Hand-over note after my visit to a home-furnishings retailer

They want an open, freestanding shelving unit with four shelves for living rooms. It will hold books, box files and ornaments, and is sold flat-packed. They expect to sell 3,000 a year.

What they asked for:

- **Size:** at most 1,250 mm wide, 400 mm deep and 1,900 mm high.
- **Room:** the lower three levels take things 400 mm high and 220 mm deep, over a clear run of at least 600 mm. A cleaning robot 100 mm high must pass underneath.
- **Load:** 15 kg spread over each shelf, left there for years. Sag must stay within 1/200 of the distance between supports, new or old.
- **Leaning:** somebody leans on the end of any shelf with 250 N.
- **Sway:** a sideways push of 50 N at the top moves it by 10 mm at most.
- **Children:** a forward pull of 150 N anywhere along the top shelf must not bring it over. Walls are brick, with skirting boards up to 12 mm thick. No sharp corners may stick out into the room.
- **Look:** open on all four sides, off-white, easy to wipe. Each of the two middle shelves, with whatever is under it, may be 35 mm deep at most.
- **Floors:** timber and tile, which it must not mark.
- **Delivery:** carton no longer than 1,300 mm; product no heavier than 35 kg.
- **Assembly:** two people at home, with one hand tool from the carton. Most buyers own a drill and a screwdriver, but the unit itself must go together without them.

The maker is a mid-sized furniture firm with metal and panel shops: bending, laser cutting, veneering, sawing, presswork, edge-banding, machining, welding, routing and wet or powder finishing. Its regular suppliers cover castings, glass, extrusions, mouldings, turned timber, upholstery and hardware.

---

## What the loads come to

A shelf with 15 kg on it and a board of up to 5.0 kg weighs up to 197 N. Leaning on an end is worse for the supports. With posts 750 mm apart and the shelf end 550 mm from the middle, the near support takes 250 × 925/750 = 308 N. Half the loaded shelf brings that to about 400 N.

Tipping can't be solved by shape. At 31.4 kg the empty unit weighs 308 N, and the front feet bear up to 171 mm in front of its centre. A pull at 1,675 mm tips it at 308 × 171/1,675 = 31 N. The brief asks for 150 N, so the unit must be tied to the wall. The program enters 200 N for this pull and for the load on each shelf, about a third more than the brief asks.

## Boards that overhang their posts

The boards are 1,100 × 300 mm, 18 mm thick at the top and bottom and 22 mm between. Posts at the extreme ends would give a span of about 1,050 mm, and a new 18 mm MDF board (E about 2,700 MPa) would sag 6.9 mm under load. Moving the posts in to 750 mm centres cuts this to about 1.6 mm, because the overhangs also lift the middle. The free ends become half-rounds of 150 mm radius, which removes the corners.

The posts stand in notches in the long edges. This leaves 700 mm between posts along the shelf and 248 mm of board between notches. Shelf tops are at 175, 675, 1,175 and 1,675 mm.

## Stiff sides, and no back

A back panel or diagonals would stop sway, but the unit must stay open. Bolting every crossbar to its posts would add 16 joints for the customer to tighten. Instead, each side is made of welded ladder frames: two 50 × 1 mm steel posts, a deep crossbar and a shallow one. A 2 mm post wall would add 7.7 kg and take the unit past 35 kg.

Lengthwise, four 30 × 15 × 1.2 mm rails tie the sides together, two under the top shelf and two under the bottom one. A 50 N push at the top puts about 50 × 1,675/8 = 10.5 N m on each rail end. Two M6 bolts, one above the other, clamp each end with about 4,000 N apiece at 5 N m beyond the drag of their locking patches. By a simple sum the joint, which bears on the 26 mm flat of the crossbar's side, starts to open at 8,000 × 26/6 = 35 N m. The rails sit 110 mm from the middle, close to the posts, so only a short piece of crossbar has to pass on the twist.

The bolts would crush the hollow crossbar, so a welded sleeve carries the clamp force through it.

## Posts that fit the carton

A one-piece post would be 1,667 mm long. I split it at 664 mm above the floor, at mid-thickness of the second shelf, where the seam is least noticeable. The longest frame is then 1,036 mm with its caps, shorter than a shelf.

The upper post stands rim on rim on the lower one. A 47 mm spigot inside the 48 mm bores only aligns them, with 55 mm of full-diameter engagement. A closer fit would feel better on one post, but both posts of a welded frame must slide on together, so I accept 1 mm of play. The spigot lies against the back of the lower bore, and an M6 screw draws the upper bore against the same line. That takes up the play and keeps the halves together when the unit is lifted.

## Thin middle shelves

The middle shelves rest on crossbars only 10 mm high. An 18 mm board would sag to about 5.2 mm over the years, past the 3.75 mm allowed, so these two are 22 mm thick. Laid flat on the bars, they would make 22 + 10 + 3.3 = 35.3 mm with bar and screw head. A 1 mm deep groove underneath for each crossbar brings this to 34.3 mm. Deep rails would break the limit, and a 10 mm bar has no room on its side for a 12 mm washer.

With 400 N at mid-length and the ends taken as pinned, the 15 × 10 × 1.5 mm bar reaches about 150 MPa, against 235 MPa yield.

## Holding the boards down

Four M6 screws come up through the crossbars into threaded inserts in each board. When someone leans on one end, the far pair holds 250 × 167.5/757.5 = 55 N. One 10 × 12 mm insert should hold about π × 10 × 12 × 4 MPa = 1,500 N. The screw heads bear on hollow tube, so they should be tightened to only about 1.5 N m, which pulls on the insert with about 1,200 N.

Pockets under the notches, reaching 5 mm above the bars, clear the weld beads, so the boards lie flat on the bars.

## Tied to the wall by the steel

Two nylon straps run from rivet nuts in the upper back rail to plugs in the brickwork. A strap can't push, so when the pull is at the shelf end the far one goes slack. If the feet slip, the unit turns until the far back post bears on the wall, and the nearer wall fixing, 615 mm along from that post, takes 150 × 925/615 = 226 N. The strap also runs sideways, 60 mm over 71 mm, which raises its tension to about 295 N. It is rated at 500 N. Its length suits a 15 mm gap behind the posts, enough for the skirting board.

## Making 3,000 a year

- **Steel:** S235 tube is sawn, drilled or coped, welded in jigs and then powder-coated. Threads and spigots are masked.
- **Rail end plates:** 24,000 a year justify a stamping die. They are 0.6 mm smaller than the rail all round, which leaves a corner for the weld.
- **Shelves:** routed from 18 and 22 mm MDF and lacquered. MDF can be lacquered on its routed edges, where chipboard would need banding round every notch.
- **Caps and feet:** moulded in ABS and hard TPE, and pressed in after the coating oven. Crush ribs hold the caps; oversize ring ribs hold the feet.

Bought parts are M6 button-head screws, washers, weld nuts, inserts, rivet nuts, straps, wall screws and plugs. Feet and straps come in the caps' off-white, and the screw heads and washers are painted to match.

## Putting it together

The factory delivers four coated frames with caps and feet fitted, four rails with their end plates, and shelves with their inserts.

At home, the bottom rails join the two lower frames. The bottom shelf goes in endways, tilted: at 40° it takes up 241 mm of the 250 mm between posts. The third shelf, which is thicker, later goes in the same way and takes up 244 mm. The second shelf is laid on from above, and both are screwed to their crossbars. The upper frames then drop over the spigots, followed by the splice screws, the top rails, and the last two shelves with their screws. The unit is squared before the rail bolts are fully tightened. Last, the straps are fixed to the wall and then to the rail.

## Check against the brief

- **Size:** met, 1,100 × 355 × 1,700 mm, including the screw heads at the back.
- **Room on the shelves:** met, at least 448 mm high, 248 mm deep and 700 mm between posts.
- **Robot:** met, 123.7 mm under the lowest screw heads.
- **Sag when new:** met, about 0.9 mm on the middle shelves against 3.75 mm.
- **Sag after years:** met by calculation. With a creep factor of 3.25, 18 mm boards would reach about 5.2 mm on the middle shelves. The 22 mm boards reach 5.2 × (18/22)³ × 20.0/19.1 = 3.0 mm against 3.75 mm, and add 1.8 kg. The top and bottom shelves have rails under them.
- **Leaning:** met by calculation. The board sees about 4 MPa at its notches, against a bending strength of about 20 MPa for MDF, and the shallow bar has the margin given above.
- **Sway:** to be tested. Posts and rails alone bend by about 1.3 mm; the give in the joints is unknown.
- **Child's pull:** to be tested in brick. The strap has margin, but the plug depends on the wall. Without straps the unit fails this at 31 N.
- **Skirting:** met, 15 mm.
- **Sharp corners:** met, with round shelf ends, eased edges and domed caps.
- **Look:** met, open and easy to wipe, with 34.3 mm at the middle shelves. Feet, straps, screw heads and washers are off-white like the rest. Only the two rivet nuts, behind the straps, stay zinc-plated.
- **Floor marking:** to be tested on timber and tile.
- **Carton:** met, the longest piece is 1,100 mm.
- **Mass:** met, 31.4 kg.
- **Tool:** met, one 4 mm hex key turns all 38 machine screws. Only the wall needs a drill and screwdriver.
- **Volume:** met, with processes chosen for 3,000 units a year.

The rail joints rely on clamping, so the instructions must ask for the bolts to be retightened twice a year. Buyers may forget, and slack joints would let a loaded unit lean sideways, so the rail bolts have a nylon locking patch on the thread. A long-run sway test has to show whether the clamped faces must also be kept free of powder coat and paint.

design.py (build123d, millimetres) builds the pieces and their assembly, and ends with product, the parts list, where each made piece names the folder of its shop programs. Its other words: bodies: what moves as one, the first standing still; joins: how the copies of a body hold; flexible: thin and springy; order: each copy with the way it comes from, and how far; set: formed after fitting; carries: the load of its use; yearly: how many are made in a year; spec: the ratings, loads, sizes and flows of such a product; unit: two parts of one bought reducer or screw.

FILE: design.py
"""Flat-pack shelving unit: four round-ended shelves on four welded ladder frames."""
from math import radians, sqrt, tan

from build123d import *

HEIGHT = 1700
SPAN, DEPTH = 750, 300  # between post centres
POST_D = 50
POST_WALL = 1
POST_R, BORE_R = POST_D / 2, POST_D / 2 - POST_WALL
FOOT_H, FOOT_ROUND, FOOT_TAPER = 8, 3.5, 0.4

SHELF_L, SHELF_T, SHELF_PITCH = 1100, 18, 500
MIDDLE_T, GROOVE_W, GROOVE = 22, 17, 1  # the two middle shelves, grooved to sit down over their crossbars
NOTCH_R, NOTCH_ROUND, EDGE_ROUND = POST_R + 1, 2, 1.5
RELIEF_R, RELIEF_Y, RELIEF_DEPTH = 16, DEPTH / 2 - 17, 5  # under each notch, clears a 4 mm weld bead
INSERT_D, INSERT_L, PILOT_D, PILOT_DEPTH = 10, 12, 8.5, 13  # screw-in M6 insert for wood, and its hole
TOPS = [HEIGHT - POST_R - n * SHELF_PITCH for n in (3, 2, 1, 0)]
SEATS = [TOPS[0] - SHELF_T, *[top - MIDDLE_T + GROOVE for top in TOPS[1:3]], TOPS[3] - SHELF_T]  # tops of the crossbars
SEAM_Z = TOPS[1] - MIDDLE_T / 2
LOWER_L, UPPER_L = SEAM_Z - FOOT_H, TOPS[3] - SEAM_Z

# Rectangular tubes as width, height, wall
DEEP_TUBE, SHALLOW_TUBE, RAIL_TUBE = (15, 30, 1.5), (15, 10, 1.5), (15, 30, 1.2)
TUBE_ROUND = 2
PLATE_T, PLATE_STEP = 2, 0.6  # rail end plate, and the corner that it leaves open for its weld
PLATE_W, PLATE_H = (size - 2 * PLATE_STEP for size in RAIL_TUBE[:2])
RAIL_L, RAIL_Y = SPAN - DEEP_TUBE[0] - 2 * PLATE_T, 110
RAIL_DROP = RAIL_TUBE[1] / 2

BOLT_D, BOLT_HOLE, BOLT_PITCH = 6, 6.6, 15  # ISO 7380 M6, ISO 273 medium clearance
WASHER_T = 1.6  # ISO 7089
NUT_W, NUT_H, NUT_HOLE = 10, 5, 7  # DIN 928 M6 square weld nut
BOLT_L, LOCK_L, LOCK_HOLE = 25, 12, 7.5
SLEEVE_D, SLEEVE_HOLE, WELD_SINK = 9, 9.2, 10.8  # welded into a countersink, keeps a bolt from crushing the crossbar
SLEEVE_L, SLEEVE_WALL = DEEP_TUBE[0] - DEEP_TUBE[2], (SLEEVE_D - BOLT_HOLE) / 2
SCREW_Y = 90
SCREW_HOLE, SCREW_ENTRY = 7, 10  # M6 shelf screws, ISO 273 coarse clearance
LONG_SCREW, SHORT_SCREW = DEEP_TUBE[1] + SCREW_ENTRY, SHALLOW_TUBE[1] + SCREW_ENTRY

SPIGOT_D, SPIGOT_WALL = 47, 1.5
SPIGOT_Y = BORE_R - SPIGOT_D / 2  # welds and screw hold it against the back of both bores, so the seam is flush
SPIGOT_UP, SPIGOT_DOWN, LOCK_RISE = 58, 35, 40  # from the seam
LEAD_L, LEAD_STEP = 3, 1  # the spigot's lead-in
NUT_SEAT = SPIGOT_Y + sqrt((SPIGOT_D / 2 - SPIGOT_WALL) ** 2 - (NUT_W / 2) ** 2)

PLUG_WALL, SOLE_T, DRAFT = 3, 2.5, tan(radians(1))  # caps and feet
SHOULDER_ROUND = 0.5
SKIRT_R, WELL_R = BORE_R - SHOULDER_ROUND, POST_R - PLUG_WALL
RINGS, RING_PITCH, RING_GAP, RING_FLANK, RING_R = 4, 5, 1, 0.8, BORE_R + 0.4  # the foot's ribs are squeezed
RIBS, RIB_CREST, RIB_FLANK, RIB_LEAD, RIB_R = 6, 0.3, 0.8, 3, BORE_R + 0.25  # the cap's ribs are crushed
CAP_SKIRT, FOOT_SKIRT = 16, RINGS * RING_PITCH

WALL_Y = DEPTH / 2 + POST_R + 15  # the wall, behind a skirting board
STRAP_X, STRAP_W, STRAP_T, STRAP_TAB, STRAP_SHIFT, STRAP_BEND = 300, 20, 1.5, 15, 60, 5  # anti-tip straps
RIVET_D, RIVET_L, RIVET_HEAD_D, RIVET_HEAD_T = 9, 9, 13, 1.5  # short M6 rivet nut as set
WALL_SCREW_D, WALL_SCREW_L, WALL_PLUG_D, WALL_PLUG_L = 5, 50, 8, 40
STRAP_REACH = WALL_Y - RAIL_Y - RAIL_TUBE[0] / 2 - RIVET_HEAD_T

ON_BASE = (Align.CENTER, Align.CENTER, Align.MIN)


def shelf_outline():
    with BuildSketch() as outline:
        SlotOverall(SHELF_L, DEPTH)
        with GridLocations(SPAN, DEPTH, 2, 2):
            Circle(NOTCH_R, mode=Mode.SUBTRACT)
        notches = [e for e in outline.edges().filter_by(GeomType.CIRCLE) if e.radius < POST_D]
        fillet([v for v in outline.vertices() if any(e.distance_to(v) < 0.01 for e in notches)], NOTCH_ROUND)
    return outline.sketch


def board(thickness, sink=0):
    """Underside at z = 0; the crossbars bear at the height of the sink."""
    with BuildPart() as shelf:
        extrude(shelf_outline(), thickness)
        fillet(shelf.edges().filter_by(Plane.XY), EDGE_ROUND)
        with GridLocations(SPAN, 2 * SCREW_Y, 2, 2):
            Cylinder(PILOT_D / 2, PILOT_DEPTH + sink, align=ON_BASE, mode=Mode.SUBTRACT)
        with GridLocations(SPAN, 2 * RELIEF_Y, 2, 2):
            Cylinder(RELIEF_R, RELIEF_DEPTH + sink, align=ON_BASE, mode=Mode.SUBTRACT)
    return shelf.part


def make_shelf():
    return board(SHELF_T)


def make_middle_shelf():
    """Thicker, with a groove underneath for each crossbar."""
    with BuildPart() as middle:
        add(board(MIDDLE_T, GROOVE))
        with GridLocations(SPAN, 0, 2, 1):
            Box(GROOVE_W, DEPTH, GROOVE, align=ON_BASE, mode=Mode.SUBTRACT)
    return middle.part


def round_tube(diameter, wall, start, end):
    with BuildPart() as tube:
        with BuildSketch(Plane.XY.offset(start)):
            Circle(diameter / 2)
            Circle(diameter / 2 - wall, mode=Mode.SUBTRACT)
        extrude(amount=end - start)
    return tube.part


def back_hole(diameter, z):
    """Cutter for a hole through the +y wall of a tube."""
    with BuildPart() as cutter:
        with BuildSketch(Plane.XZ), Locations((0, z)):
            Circle(diameter / 2)
        extrude(amount=-POST_R)
    return cutter.part


def make_upper_post():
    with BuildPart() as post:
        add(round_tube(POST_D, POST_WALL, 0, UPPER_L))
        add(back_hole(LOCK_HOLE, LOCK_RISE), mode=Mode.SUBTRACT)  # for the splice screw
    return post.part


def make_lower_post():
    return round_tube(POST_D, POST_WALL, 0, LOWER_L)


def make_spigot():
    """Stands out of a lower post; the seam lies at z = 0."""
    outer, inner = SPIGOT_D / 2, SPIGOT_D / 2 - SPIGOT_WALL
    with BuildPart() as spigot:
        with BuildSketch(Plane.XZ):
            Polygon((inner, -SPIGOT_DOWN), (outer, -SPIGOT_DOWN), (outer, SPIGOT_UP - LEAD_L),
                    (outer - LEAD_STEP, SPIGOT_UP), (inner, SPIGOT_UP), align=None)
        revolve(axis=Axis.Z)
        add(back_hole(NUT_HOLE, LOCK_RISE), mode=Mode.SUBTRACT)
    return spigot.part


def box_tube(tube, plane, length):
    width, height, wall = tube
    with BuildPart() as bar:
        with BuildSketch(plane):
            RectangleRounded(width, height, TUBE_ROUND)
            RectangleRounded(width - 2 * wall, height - 2 * wall, TUBE_ROUND - wall, mode=Mode.SUBTRACT)
        extrude(amount=length / 2, both=True)
    return bar.part


def crossbar(tube):
    """Along y, coped to both posts, with holes for two shelf screws."""
    with BuildPart() as bar:
        add(box_tube(tube, Plane.XZ, DEPTH - POST_R))
        with GridLocations(0, DEPTH, 1, 2):
            Hole(POST_R)
        with GridLocations(0, 2 * SCREW_Y, 1, 2):
            Hole(SCREW_HOLE / 2)
    return bar.part


def make_shallow_crossbar():
    return crossbar(SHALLOW_TUBE)


def make_deep_crossbar():
    """The sleeves go in through the outer wall, at +x, and bear on the inner one."""
    with BuildPart() as bar:
        add(crossbar(DEEP_TUBE))
        with Locations(Plane.YZ.offset(DEEP_TUBE[0] / 2)), GridLocations(2 * RAIL_Y, BOLT_PITCH, 2, 2):
            Hole(BOLT_HOLE / 2)
            CounterSinkHole(SLEEVE_HOLE / 2, WELD_SINK / 2, depth=DEEP_TUBE[0] / 2, counter_sink_angle=90)
    return bar.part


def make_sleeve():
    return round_tube(SLEEVE_D, SLEEVE_WALL, -SLEEVE_L, 0)


def make_rail():
    return box_tube(RAIL_TUBE, Plane.YZ, RAIL_L)


def make_anchor_rail():
    """The upper back rail, with holes for the rivet nuts of the two straps."""
    with BuildPart() as rail:
        add(make_rail())
        with GridLocations(2 * STRAP_X, 0, 2, 1):
            add(back_hole(RIVET_D, 0), mode=Mode.SUBTRACT)
    return rail.part


def make_end_plate():
    with BuildPart() as plate:
        with BuildSketch():
            RectangleRounded(PLATE_W, PLATE_H, TUBE_ROUND - PLATE_STEP)
        extrude(amount=PLATE_T)
        with GridLocations(0, BOLT_PITCH, 1, 2):
            Hole(NUT_HOLE / 2)
    return plate.part


def skirt(length, outside):
    """Hangs below z = 0, in the bore of a post; outside is its profile from the shoulder down."""
    with BuildPart() as ring:
        with BuildSketch(Plane.XZ):
            with BuildLine():
                Polyline((SKIRT_R, -SHOULDER_ROUND), *outside, (WELL_R + length * DRAFT, -length), (WELL_R, 0), (BORE_R, 0))
                RadiusArc((SKIRT_R, -SHOULDER_ROUND), (BORE_R, 0), SHOULDER_ROUND)
            make_face()
        revolve(axis=Axis.Z)
    return ring.part


def crush_rib():
    """Its crest is straight, its flanks have draft, and its end runs out into the skirt as a lead-in."""
    root = WELL_R + SHOULDER_ROUND
    with BuildPart() as rib:
        for depth, crest in ((0, RIB_R), (CAP_SKIRT - RIB_LEAD, RIB_R), (CAP_SKIRT, SKIRT_R - SHOULDER_ROUND)):
            half = RIB_CREST / 2 + (CAP_SKIRT - depth) * DRAFT
            with BuildSketch(Plane.XY.offset(-depth)):
                Polygon((root, -half - RIB_FLANK), (crest, -half), (crest, half), (root, half + RIB_FLANK), align=None)
        loft(ruled=True)
    return rib.part


def make_cap():
    """The shoulder lies at z = 0."""
    with BuildPart() as cap:
        with BuildSketch(Plane.XZ):
            Circle(POST_R)
            Circle(WELL_R, mode=Mode.SUBTRACT)
            Rectangle(POST_R, POST_R, align=Align.MIN, mode=Mode.INTERSECT)
        revolve(axis=Axis.Z)
        add(skirt(CAP_SKIRT, [(SKIRT_R - CAP_SKIRT * DRAFT, -CAP_SKIRT)]))
        with PolarLocations(0, RIBS):
            add(crush_rib())
    return cap.part


def make_foot():
    """Sole upward; the shoulder lies at z = 0."""
    well = FOOT_H - SOLE_T
    ring = [(SKIRT_R, RING_GAP), (RING_R, RING_GAP + RING_FLANK), (RING_R, RING_PITCH - RING_FLANK), (SKIRT_R, RING_PITCH)]
    with BuildPart() as foot:
        with BuildSketch(Plane.XZ) as section:
            Polygon((WELL_R, 0), (POST_R, 0), (POST_R - FOOT_TAPER, FOOT_H), (0, FOOT_H),
                    (0, well), (WELL_R - DRAFT * well, well), align=None)
            fillet(section.vertices().sort_by_distance((WELL_R, well))[0], FOOT_ROUND - SOLE_T)
            fillet(section.vertices().sort_by_distance((POST_R, FOOT_H))[0], FOOT_ROUND)
        revolve(axis=Axis.Z)
        add(skirt(FOOT_SKIRT, [(r, -z - n * RING_PITCH) for n in range(RINGS) for r, z in ring]))
    return foot.part


def make_bolt(length):
    """ISO 7380 M6 button head with a 4 mm socket."""
    with BuildPart() as bolt:
        with BuildSketch(Plane.XZ):
            with BuildLine():
                Polyline((2.5, 3.3), (0, 3.3), (0, -length), (BOLT_D / 2, -length), (BOLT_D / 2, 0), (5.25, 0), (5.25, 0.5))
                RadiusArc((5.25, 0.5), (2.5, 3.3), -6)
            make_face()
        revolve(axis=Axis.Z)
        with BuildSketch(Plane.XY.offset(3.3)):
            RegularPolygon(2, 6, major_radius=False)
        extrude(amount=-2.1, mode=Mode.SUBTRACT)
    return bolt.part


def make_washer():
    """ISO 7089 M6."""
    return round_tube(12, 2.8, 0, WASHER_T)


def make_weld_nut():
    """DIN 928 M6 as welded, hanging below z = 0."""
    with BuildPart() as nut:
        with BuildSketch():
            RectangleRounded(NUT_W, NUT_W, 1)
            Circle(BOLT_D / 2, mode=Mode.SUBTRACT)
        extrude(amount=-NUT_H)
    return nut.part


def make_insert():
    """Screwed into a shelf until it is flush, at z = 0."""
    return round_tube(INSERT_D, (INSERT_D - BOLT_D) / 2, 0, INSERT_L)


def make_rivet_nut():
    """As set; its head bears at z = 0."""
    with BuildPart() as nut:
        Cylinder(RIVET_HEAD_D / 2, RIVET_HEAD_T, align=ON_BASE)
        with Locations((0, 0, -RIVET_L)):
            Cylinder(RIVET_D / 2, RIVET_L, align=ON_BASE)
        with Locations((0, 0, -RAIL_TUBE[2] - RIVET_HEAD_T)):
            Cylinder(RIVET_HEAD_D / 2 - 1, RIVET_HEAD_T, align=ON_BASE)
        Hole(BOLT_D / 2)
    return nut.part


def make_strap():
    """One eye lies on a rivet nut at the origin, the other on the wall."""
    near, far = STRAP_T / 2, STRAP_REACH - STRAP_T / 2
    with BuildPart() as strap:
        with BuildSketch(Plane.XZ):
            with BuildLine():
                FilletPolyline((-STRAP_TAB, near), (STRAP_TAB, near), (STRAP_SHIFT - STRAP_TAB, far),
                               (STRAP_SHIFT + STRAP_TAB, far), radius=STRAP_BEND)
            trace(line_width=STRAP_T)
        extrude(amount=STRAP_W / 2, both=True)
        with Locations((0, 0), (STRAP_SHIFT, 0)):
            Hole(BOLT_HOLE / 2)
    return strap.part


def make_wall_plug():
    return round_tube(WALL_PLUG_D, WALL_PLUG_D / 4, 0, WALL_PLUG_L)


def make_wall_screw():
    """DIN 7505 B pan-head chipboard screw with a cross recess."""
    with BuildPart() as screw:
        with BuildSketch(Plane.XZ):
            with BuildLine():
                Polyline((0, 3.5), (0, -WALL_SCREW_L), (WALL_SCREW_D / 2, 3 - WALL_SCREW_L), (WALL_SCREW_D / 2, 0), (5, 0), (5, 1.5))
                RadiusArc((5, 1.5), (0, 3.5), -8)
            make_face()
        revolve(axis=Axis.Z)
        with BuildSketch(Plane.XY.offset(1.2)):
            Rectangle(5, 1)
            Rectangle(1, 5)
        extrude(amount=3, mode=Mode.SUBTRACT)
    return screw.part


if __name__ == "__main__":
    shelf, middle_shelf = make_shelf(), make_middle_shelf()
    lower_post, upper_post, spigot = make_lower_post(), make_upper_post(), make_spigot()
    deep_bar, shallow_bar, rail, plate = make_deep_crossbar(), make_shallow_crossbar(), make_rail(), make_end_plate()
    cap, foot, sleeve, insert, washer, nut = make_cap(), make_foot(), make_sleeve(), make_insert(), make_washer(), make_weld_nut()
    bolt, lock, long_screw, short_screw = (make_bolt(length) for length in (BOLT_L, LOCK_L, LONG_SCREW, SHORT_SCREW))
    rivet_nut, strap, wall_plug, wall_screw = make_rivet_nut(), make_strap(), make_wall_plug(), make_wall_screw()

    both = (-1, 1)
    posts = [Pos(x * SPAN / 2, y * DEPTH / 2) for x in both for y in both]
    deep_bars = [Pos(x * SPAN / 2, 0, z - DEEP_TUBE[1] / 2) * Rot(Z=90 - 90 * x) for z in (SEATS[0], SEATS[3]) for x in both]
    shallow_bars = [Pos(x * SPAN / 2, 0, z - SHALLOW_TUBE[1] / 2) for z in SEATS[1:3] for x in both]
    rails = [Pos(0, y * RAIL_Y, z - RAIL_DROP) for z in (SEATS[0], SEATS[3]) for y in both]
    # Each rail end's own +z points out along the rail.
    ends = [at * Pos(x * RAIL_L / 2) * Rot(X=90) * Rot(Y=90 * x) for at in rails for x in both]
    nuts = [at * Pos(0, y * BOLT_PITCH / 2) for at in ends for y in both]
    sleeves = [at * Pos(DEEP_TUBE[0] / 2, y * RAIL_Y, z * BOLT_PITCH / 2) * Rot(Y=90) for at in deep_bars for y in both for z in both]
    # The own +z of splices and straps points to the wall.
    splices = [at * Pos(Z=SEAM_Z + LOCK_RISE) * Rot(X=-90) for at in posts]
    straps = [rails[3] * Pos(x * STRAP_X, RAIL_TUBE[0] / 2 + RIVET_HEAD_T) * Rot(X=-90) * Rot(Z=90 + 90 * x) for x in both]
    walls = [at * Pos(STRAP_SHIFT, 0, STRAP_REACH) for at in straps]

    def under(bars, tube):
        return [at * Pos(0, y * SCREW_Y, -tube[1] / 2) * Rot(X=180) for at in bars for y in both]

    # The seats of the washers
    bolts = [at * Pos(Z=PLATE_T + DEEP_TUBE[0]) for at in nuts]
    locks = [at * Pos(Z=POST_R) for at in splices]
    rail_eyes = [at * Pos(Z=STRAP_T) for at in straps]
    wall_eyes = [at * Rot(X=180) * Pos(Z=STRAP_T) for at in walls]

    assembly = Compound(children=[
        *[at * Pos(Z=FOOT_H) * lower_post for at in posts],  # Lower post
        *[at * Pos(Z=SEAM_Z) * upper_post for at in posts],  # Upper post
        *[at * Pos(0, SPIGOT_Y, SEAM_Z) * spigot for at in posts],  # Spigot
        *[at * deep_bar for at in deep_bars],  # Deep crossbar
        *[at * shallow_bar for at in shallow_bars],  # Shallow crossbar
        *[at * rail for at in rails[:3]],  # Rail
        rails[3] * make_anchor_rail(),  # Anchor rail
        *[at * plate for at in ends],  # End plate
        *[at * nut for at in nuts],  # Rail nut
        *[at * Pos(Z=NUT_SEAT) * nut for at in splices],  # Spigot nut
        *[Pos(Z=z) * shelf for z in (SEATS[0], SEATS[3])],  # Shelf
        *[Pos(Z=z - GROOVE) * middle_shelf for z in SEATS[1:3]],  # Middle shelf
        *[Pos(x * SPAN / 2, y * SCREW_Y, z) * insert for z in SEATS for x in both for y in both],  # Insert
        *[at * Pos(Z=TOPS[3]) * cap for at in posts],  # Cap
        *[at * Pos(Z=FOOT_H) * Rot(X=180) * foot for at in posts],  # Foot
        *[at * sleeve for at in sleeves],  # Sleeve
        *[at * washer for at in bolts + locks + rail_eyes + wall_eyes],  # Washer
        *[at * Pos(Z=WASHER_T) * bolt for at in bolts],  # Rail bolt
        *[at * Pos(Z=WASHER_T) * lock for at in locks],  # Splice screw
        *[at * long_screw for at in under(deep_bars, DEEP_TUBE)],  # Long shelf screw
        *[at * short_screw for at in under(shallow_bars, SHALLOW_TUBE)],  # Short shelf screw
        *[at * Pos(Z=-RIVET_HEAD_T) * rivet_nut for at in straps],  # Rivet nut
        *[at * strap for at in straps],  # Strap
        *[at * Pos(Z=WASHER_T) * lock for at in rail_eyes],  # Strap screw
        *[at * Pos(Z=WASHER_T) * wall_screw for at in wall_eyes],  # Wall screw
        *[at * wall_plug for at in walls],  # Wall plug
    ])


def copies(name, *numbers):
    return [f"{name}-{n}" for n in numbers]


def four(name, n):
    return copies(name, *range(4 * n - 3, 4 * n + 1))


def put(names, way, travel):
    return {"put": names, "from": way, "travel": travel}


UP, DOWN, LEFT, RIGHT, FRONT, BACK = [0, 0, 1], [0, 0, -1], [-1, 0, 0], [1, 0, 0], [0, -1, 0], [0, 1, 0]
RAILS = [*copies("Rail", 1, 2, 3), "Anchor rail-1"]
SHELVES = ["Shelf-1", *copies("Middle shelf", 1, 2), "Shelf-2"]  # from the bottom up


def spigot_post(n):
    return {"group": f"post {n}", "steps": [
        {"put": [f"Spigot-{n}"]}, put([f"Spigot nut-{n}"], UP, 30), put([f"Lower post-{n}"], DOWN, 50)]}


def sleeved_bar(n):
    sleeves = put(four("Sleeve", n), LEFT if n % 2 else RIGHT, 20)
    return {"group": f"bar {n}", "steps": [{"put": [f"Deep crossbar-{n}"]}, sleeves]}


def frame(front, back, bar):
    """Two posts and two crossbars, welded in a jig."""
    return [{"put": [front]}, put([f"@bar {bar}"], BACK, 30), put([f"Shallow crossbar-{bar}"], BACK, 30), put([back], BACK, 30)]


def lower_frame(side):
    """Side is 1 on the left and 2 on the right."""
    pair = (2 * side - 1, 2 * side)
    steps = frame(*[f"@post {n}" for n in pair], side)
    return {"group": f"lower frame {side}", "steps": steps + [put(copies("Foot", *pair), DOWN, 30)]}


def upper_frame(side):
    pair = (2 * side - 1, 2 * side)
    steps = frame(*copies("Upper post", *pair), side + 2)
    return {"group": f"upper frame {side}", "steps": steps + [put(copies("Cap", *pair), UP, 30)]}


def nutted_plate(n):
    nuts = put(copies("Rail nut", 2 * n - 1, 2 * n), RIGHT if n % 2 else LEFT, 10)
    return {"group": f"plate {n}", "steps": [{"put": [f"End plate-{n}"]}, nuts]}


def welded_rail(n, *fittings):
    plates = [put([f"@plate {2 * n - 1}"], LEFT, 10), put([f"@plate {2 * n}"], RIGHT, 10)]
    return {"group": f"rail {n}", "steps": [{"put": [RAILS[n - 1]]}, *plates, *fittings]}


def fitted_shelf(n):
    return {"group": f"shelf {n}", "steps": [{"put": [SHELVES[n - 1]]}, put(four("Insert", n), DOWN, 20)]}


def bolt_up(first, way):
    """The four bolts through one deep crossbar."""
    return [put(copies(name, first, first + 1, first + 4, first + 5), way, 30) for name in ("Washer", "Rail bolt")]


def tilt_in(n):
    """A shelf under a crossbar goes through the frame tilted, and is laid down with its notches round the posts."""
    return {"put": [f"@shelf {n}"], "turn": {"at": [0, DEPTH / 2 - POST_R, TOPS[n - 1]], "axis": LEFT, "angle": 40},
            "path": [[0, 0, 60], [0, -23, 0], [SHELF_L, 0, 0]]}


def screw_down(*numbers):
    return [put(copies(f"{length} shelf screw", *numbers), DOWN, 50) for length in ("Long", "Short")]

def wall_anchor(n):
    """A strap is screwed to the wall before the unit is moved up to it."""
    return {"group": f"anchor {n}", "steps": [
        {"put": [f"Wall plug-{n}"]}, put([f"Strap-{n}"], FRONT, 10), put([f"Washer-{22 + n}"], FRONT, 10),
        put([f"Wall screw-{n}"], FRONT, 60)]}


def steel(folder):  # the paint is a powder coat
    return {"folder": folder, "material": "mild steel S235", "finish": "#ece8df paint"}


def thread(male, diameter, pitch, start, end):
    return {"male": male, "d": diameter, "pitch": pitch, "from": [0, 0, start], "to": [0, 0, end]}


def hardware(name, *threads, finish="zinc steel"):
    return {"bought": name, "material": "steel", "finish": finish, "threads": threads}


def button_head(length):
    return {"bought": f"ISO7380 M6x{length}", "finish": "#ece8df paint"}  # on the head only; the thread is zinc-plated


WELD_NUT = hardware("square weld nut DIN 928 M6, unplated", thread(False, BOLT_D, 1, 0, -NUT_H), finish="steel")

product = {
    "name": "Four-shelf unit on round posts",
    "yearly": 3000,

    "pieces": {
        "Lower post": steel("lower_post"),
        "Upper post": steel("upper_post"),
        "Spigot": steel("spigot"),
        "Deep crossbar": steel("deep_crossbar"),
        "Shallow crossbar": steel("shallow_crossbar"),
        "Rail": steel("rail"),
        "Anchor rail": steel("anchor_rail"),
        "End plate": steel("end_plate"),
        "Sleeve": steel("sleeve"),
        "Shelf": {"folder": "shelf", "material": "MDF", "finish": "#ece8df paint"},
        "Middle shelf": {"folder": "middle_shelf", "material": "MDF", "finish": "#ece8df paint"},
        "Cap": {"folder": "cap", "material": "ABS", "finish": "#ece8df plastic"},
        "Foot": {"folder": "foot", "material": "TPE", "finish": "#ece8df plastic"},  # 95 Shore A
        "Rail nut": WELD_NUT,
        "Spigot nut": WELD_NUT,
        "Insert": hardware(f"screw-in insert for wood M6, {INSERT_D} x {INSERT_L}",
                           thread(False, BOLT_D, 1, 0, INSERT_L), thread(True, INSERT_D, -2.5, 0, INSERT_L)),
        "Washer": {"bought": "ISO7089 M6", "finish": "#ece8df paint"},
        "Rail bolt": hardware(f"button-head screw M6 x {BOLT_L}, 4 mm socket, nylon locking patch",
                              thread(True, BOLT_D, 1, 0, -BOLT_L), finish="#ece8df paint"),
        "Splice screw": button_head(LOCK_L),
        "Long shelf screw": button_head(LONG_SCREW),
        "Short shelf screw": button_head(SHORT_SCREW),
        "Rivet nut": hardware("blind rivet nut M6, short, flat head", thread(False, BOLT_D, 1, RIVET_HEAD_T, -RIVET_L)) | {"set": True},
        "Strap": {"bought": f"furniture anti-tip strap, nylon, {STRAP_W} wide, 500 N", "material": "PA6",
                  "finish": "#ece8df plastic", "flexible": True},
        "Strap screw": button_head(LOCK_L),
        "Wall screw": hardware(f"pan-head chipboard screw DIN 7505 B {WALL_SCREW_D} x {WALL_SCREW_L}",
                               thread(True, WALL_SCREW_D, -2.2, 0, -WALL_SCREW_L), finish="#ece8df paint"),
        "Wall plug": {"bought": f"nylon wall plug {WALL_PLUG_D} x {WALL_PLUG_L}", "material": "PA6", "finish": "grey plastic"},
    },
    "bodies": {"unit": []},
    "joins": [
        # MIG fillets round the copes, 3 mm leg
        *[[f"{bar} crossbar-{side + level}", f"{post} post-{n}", "weld"] for bar in ("Deep", "Shallow")
          for post, level in (("Lower", 0), ("Upper", 2)) for side in (1, 2) for n in (2 * side - 1, 2 * side)],
        # TIG in the open corner round each plate, dressed flush
        *[[f"End plate-{n}", RAILS[(n - 1) // 2], "weld"] for n in range(1, 9)],
        # TIG in the countersink, with a jig pin through the sleeve and the far hole, dressed flush
        *[[sleeve, f"Deep crossbar-{n}", "weld"] for n in range(1, 5) for sleeve in four("Sleeve", n)],
        # two spot welds down the back, where the spigot lies on the bore
        *[[f"Spigot-{n}", f"Lower post-{n}", "weld"] for n in range(1, 5)],
        # projection welds
        *[[f"Rail nut-{n}", f"End plate-{(n + 1) // 2}", "weld"] for n in range(1, 17)],
        *[[f"Spigot nut-{n}", f"Spigot-{n}", "weld"] for n in range(1, 5)],
        *[[f"Rivet nut-{n}", "Anchor rail-1", "stake"] for n in (1, 2)],
        *[[f"Cap-{n}", f"Upper post-{n}", "press"] for n in range(1, 5)],
        *[[f"Foot-{n}", f"Lower post-{n}", "press"] for n in range(1, 5)],
    ],
    "order": [
        # At the factory; the steel is coated before caps, feet and rivet nuts go in.
        *[group(n) for group in (spigot_post, sleeved_bar, fitted_shelf) for n in range(1, 5)],
        *[nutted_plate(n) for n in range(1, 9)],
        lower_frame(1), lower_frame(2), upper_frame(1), upper_frame(2),
        *[welded_rail(n) for n in (1, 2, 3)], welded_rail(4, put(copies("Rivet nut", 1, 2), BACK, 20)),
        # At home, with a 4 mm hex key
        {"put": ["@lower frame 1"]},
        put(["@rail 1"], RIGHT, 30), put(["@rail 2"], RIGHT, 30), *bolt_up(1, LEFT),
        put(["@lower frame 2"], RIGHT, 60), *bolt_up(3, RIGHT),
        tilt_in(1), put(["@shelf 2"], UP, 90), *screw_down(1, 2, 3, 4),
        put(["@upper frame 1"], UP, 80), put(["@upper frame 2"], UP, 80),
        put(copies("Washer", 17, 18, 19, 20), BACK, 20), put(copies("Splice screw", 1, 2, 3, 4), BACK, 20),
        put(["@rail 3"], UP, 90), put(["@rail 4"], UP, 90), *bolt_up(9, LEFT), *bolt_up(11, RIGHT),
        tilt_in(3), put(["@shelf 4"], UP, 60), *screw_down(5, 6, 7, 8),
        # The unit stands on its feet; two straps from the anchor rail to plugs in the wall keep it from being pulled over.
        wall_anchor(1), wall_anchor(2), put(["@anchor 1"], BACK, 60), put(["@anchor 2"], BACK, 60),
        put(copies("Washer", 21, 22), BACK, 20), put(copies("Strap screw", 1, 2), BACK, 20),
    ],
    "carries": [{"on": [name], "newtons": 200} for name in SHELVES],
    "spec": {"size": [SHELF_L, None, HEIGHT], "grams": 31400,  # the wall sets the depth over the straps
             "loads": [{"on": "Shelf-2", "newtons": 200, "way": FRONT, "at": [0, -DEPTH / 2, TOPS[3]]}]},
}
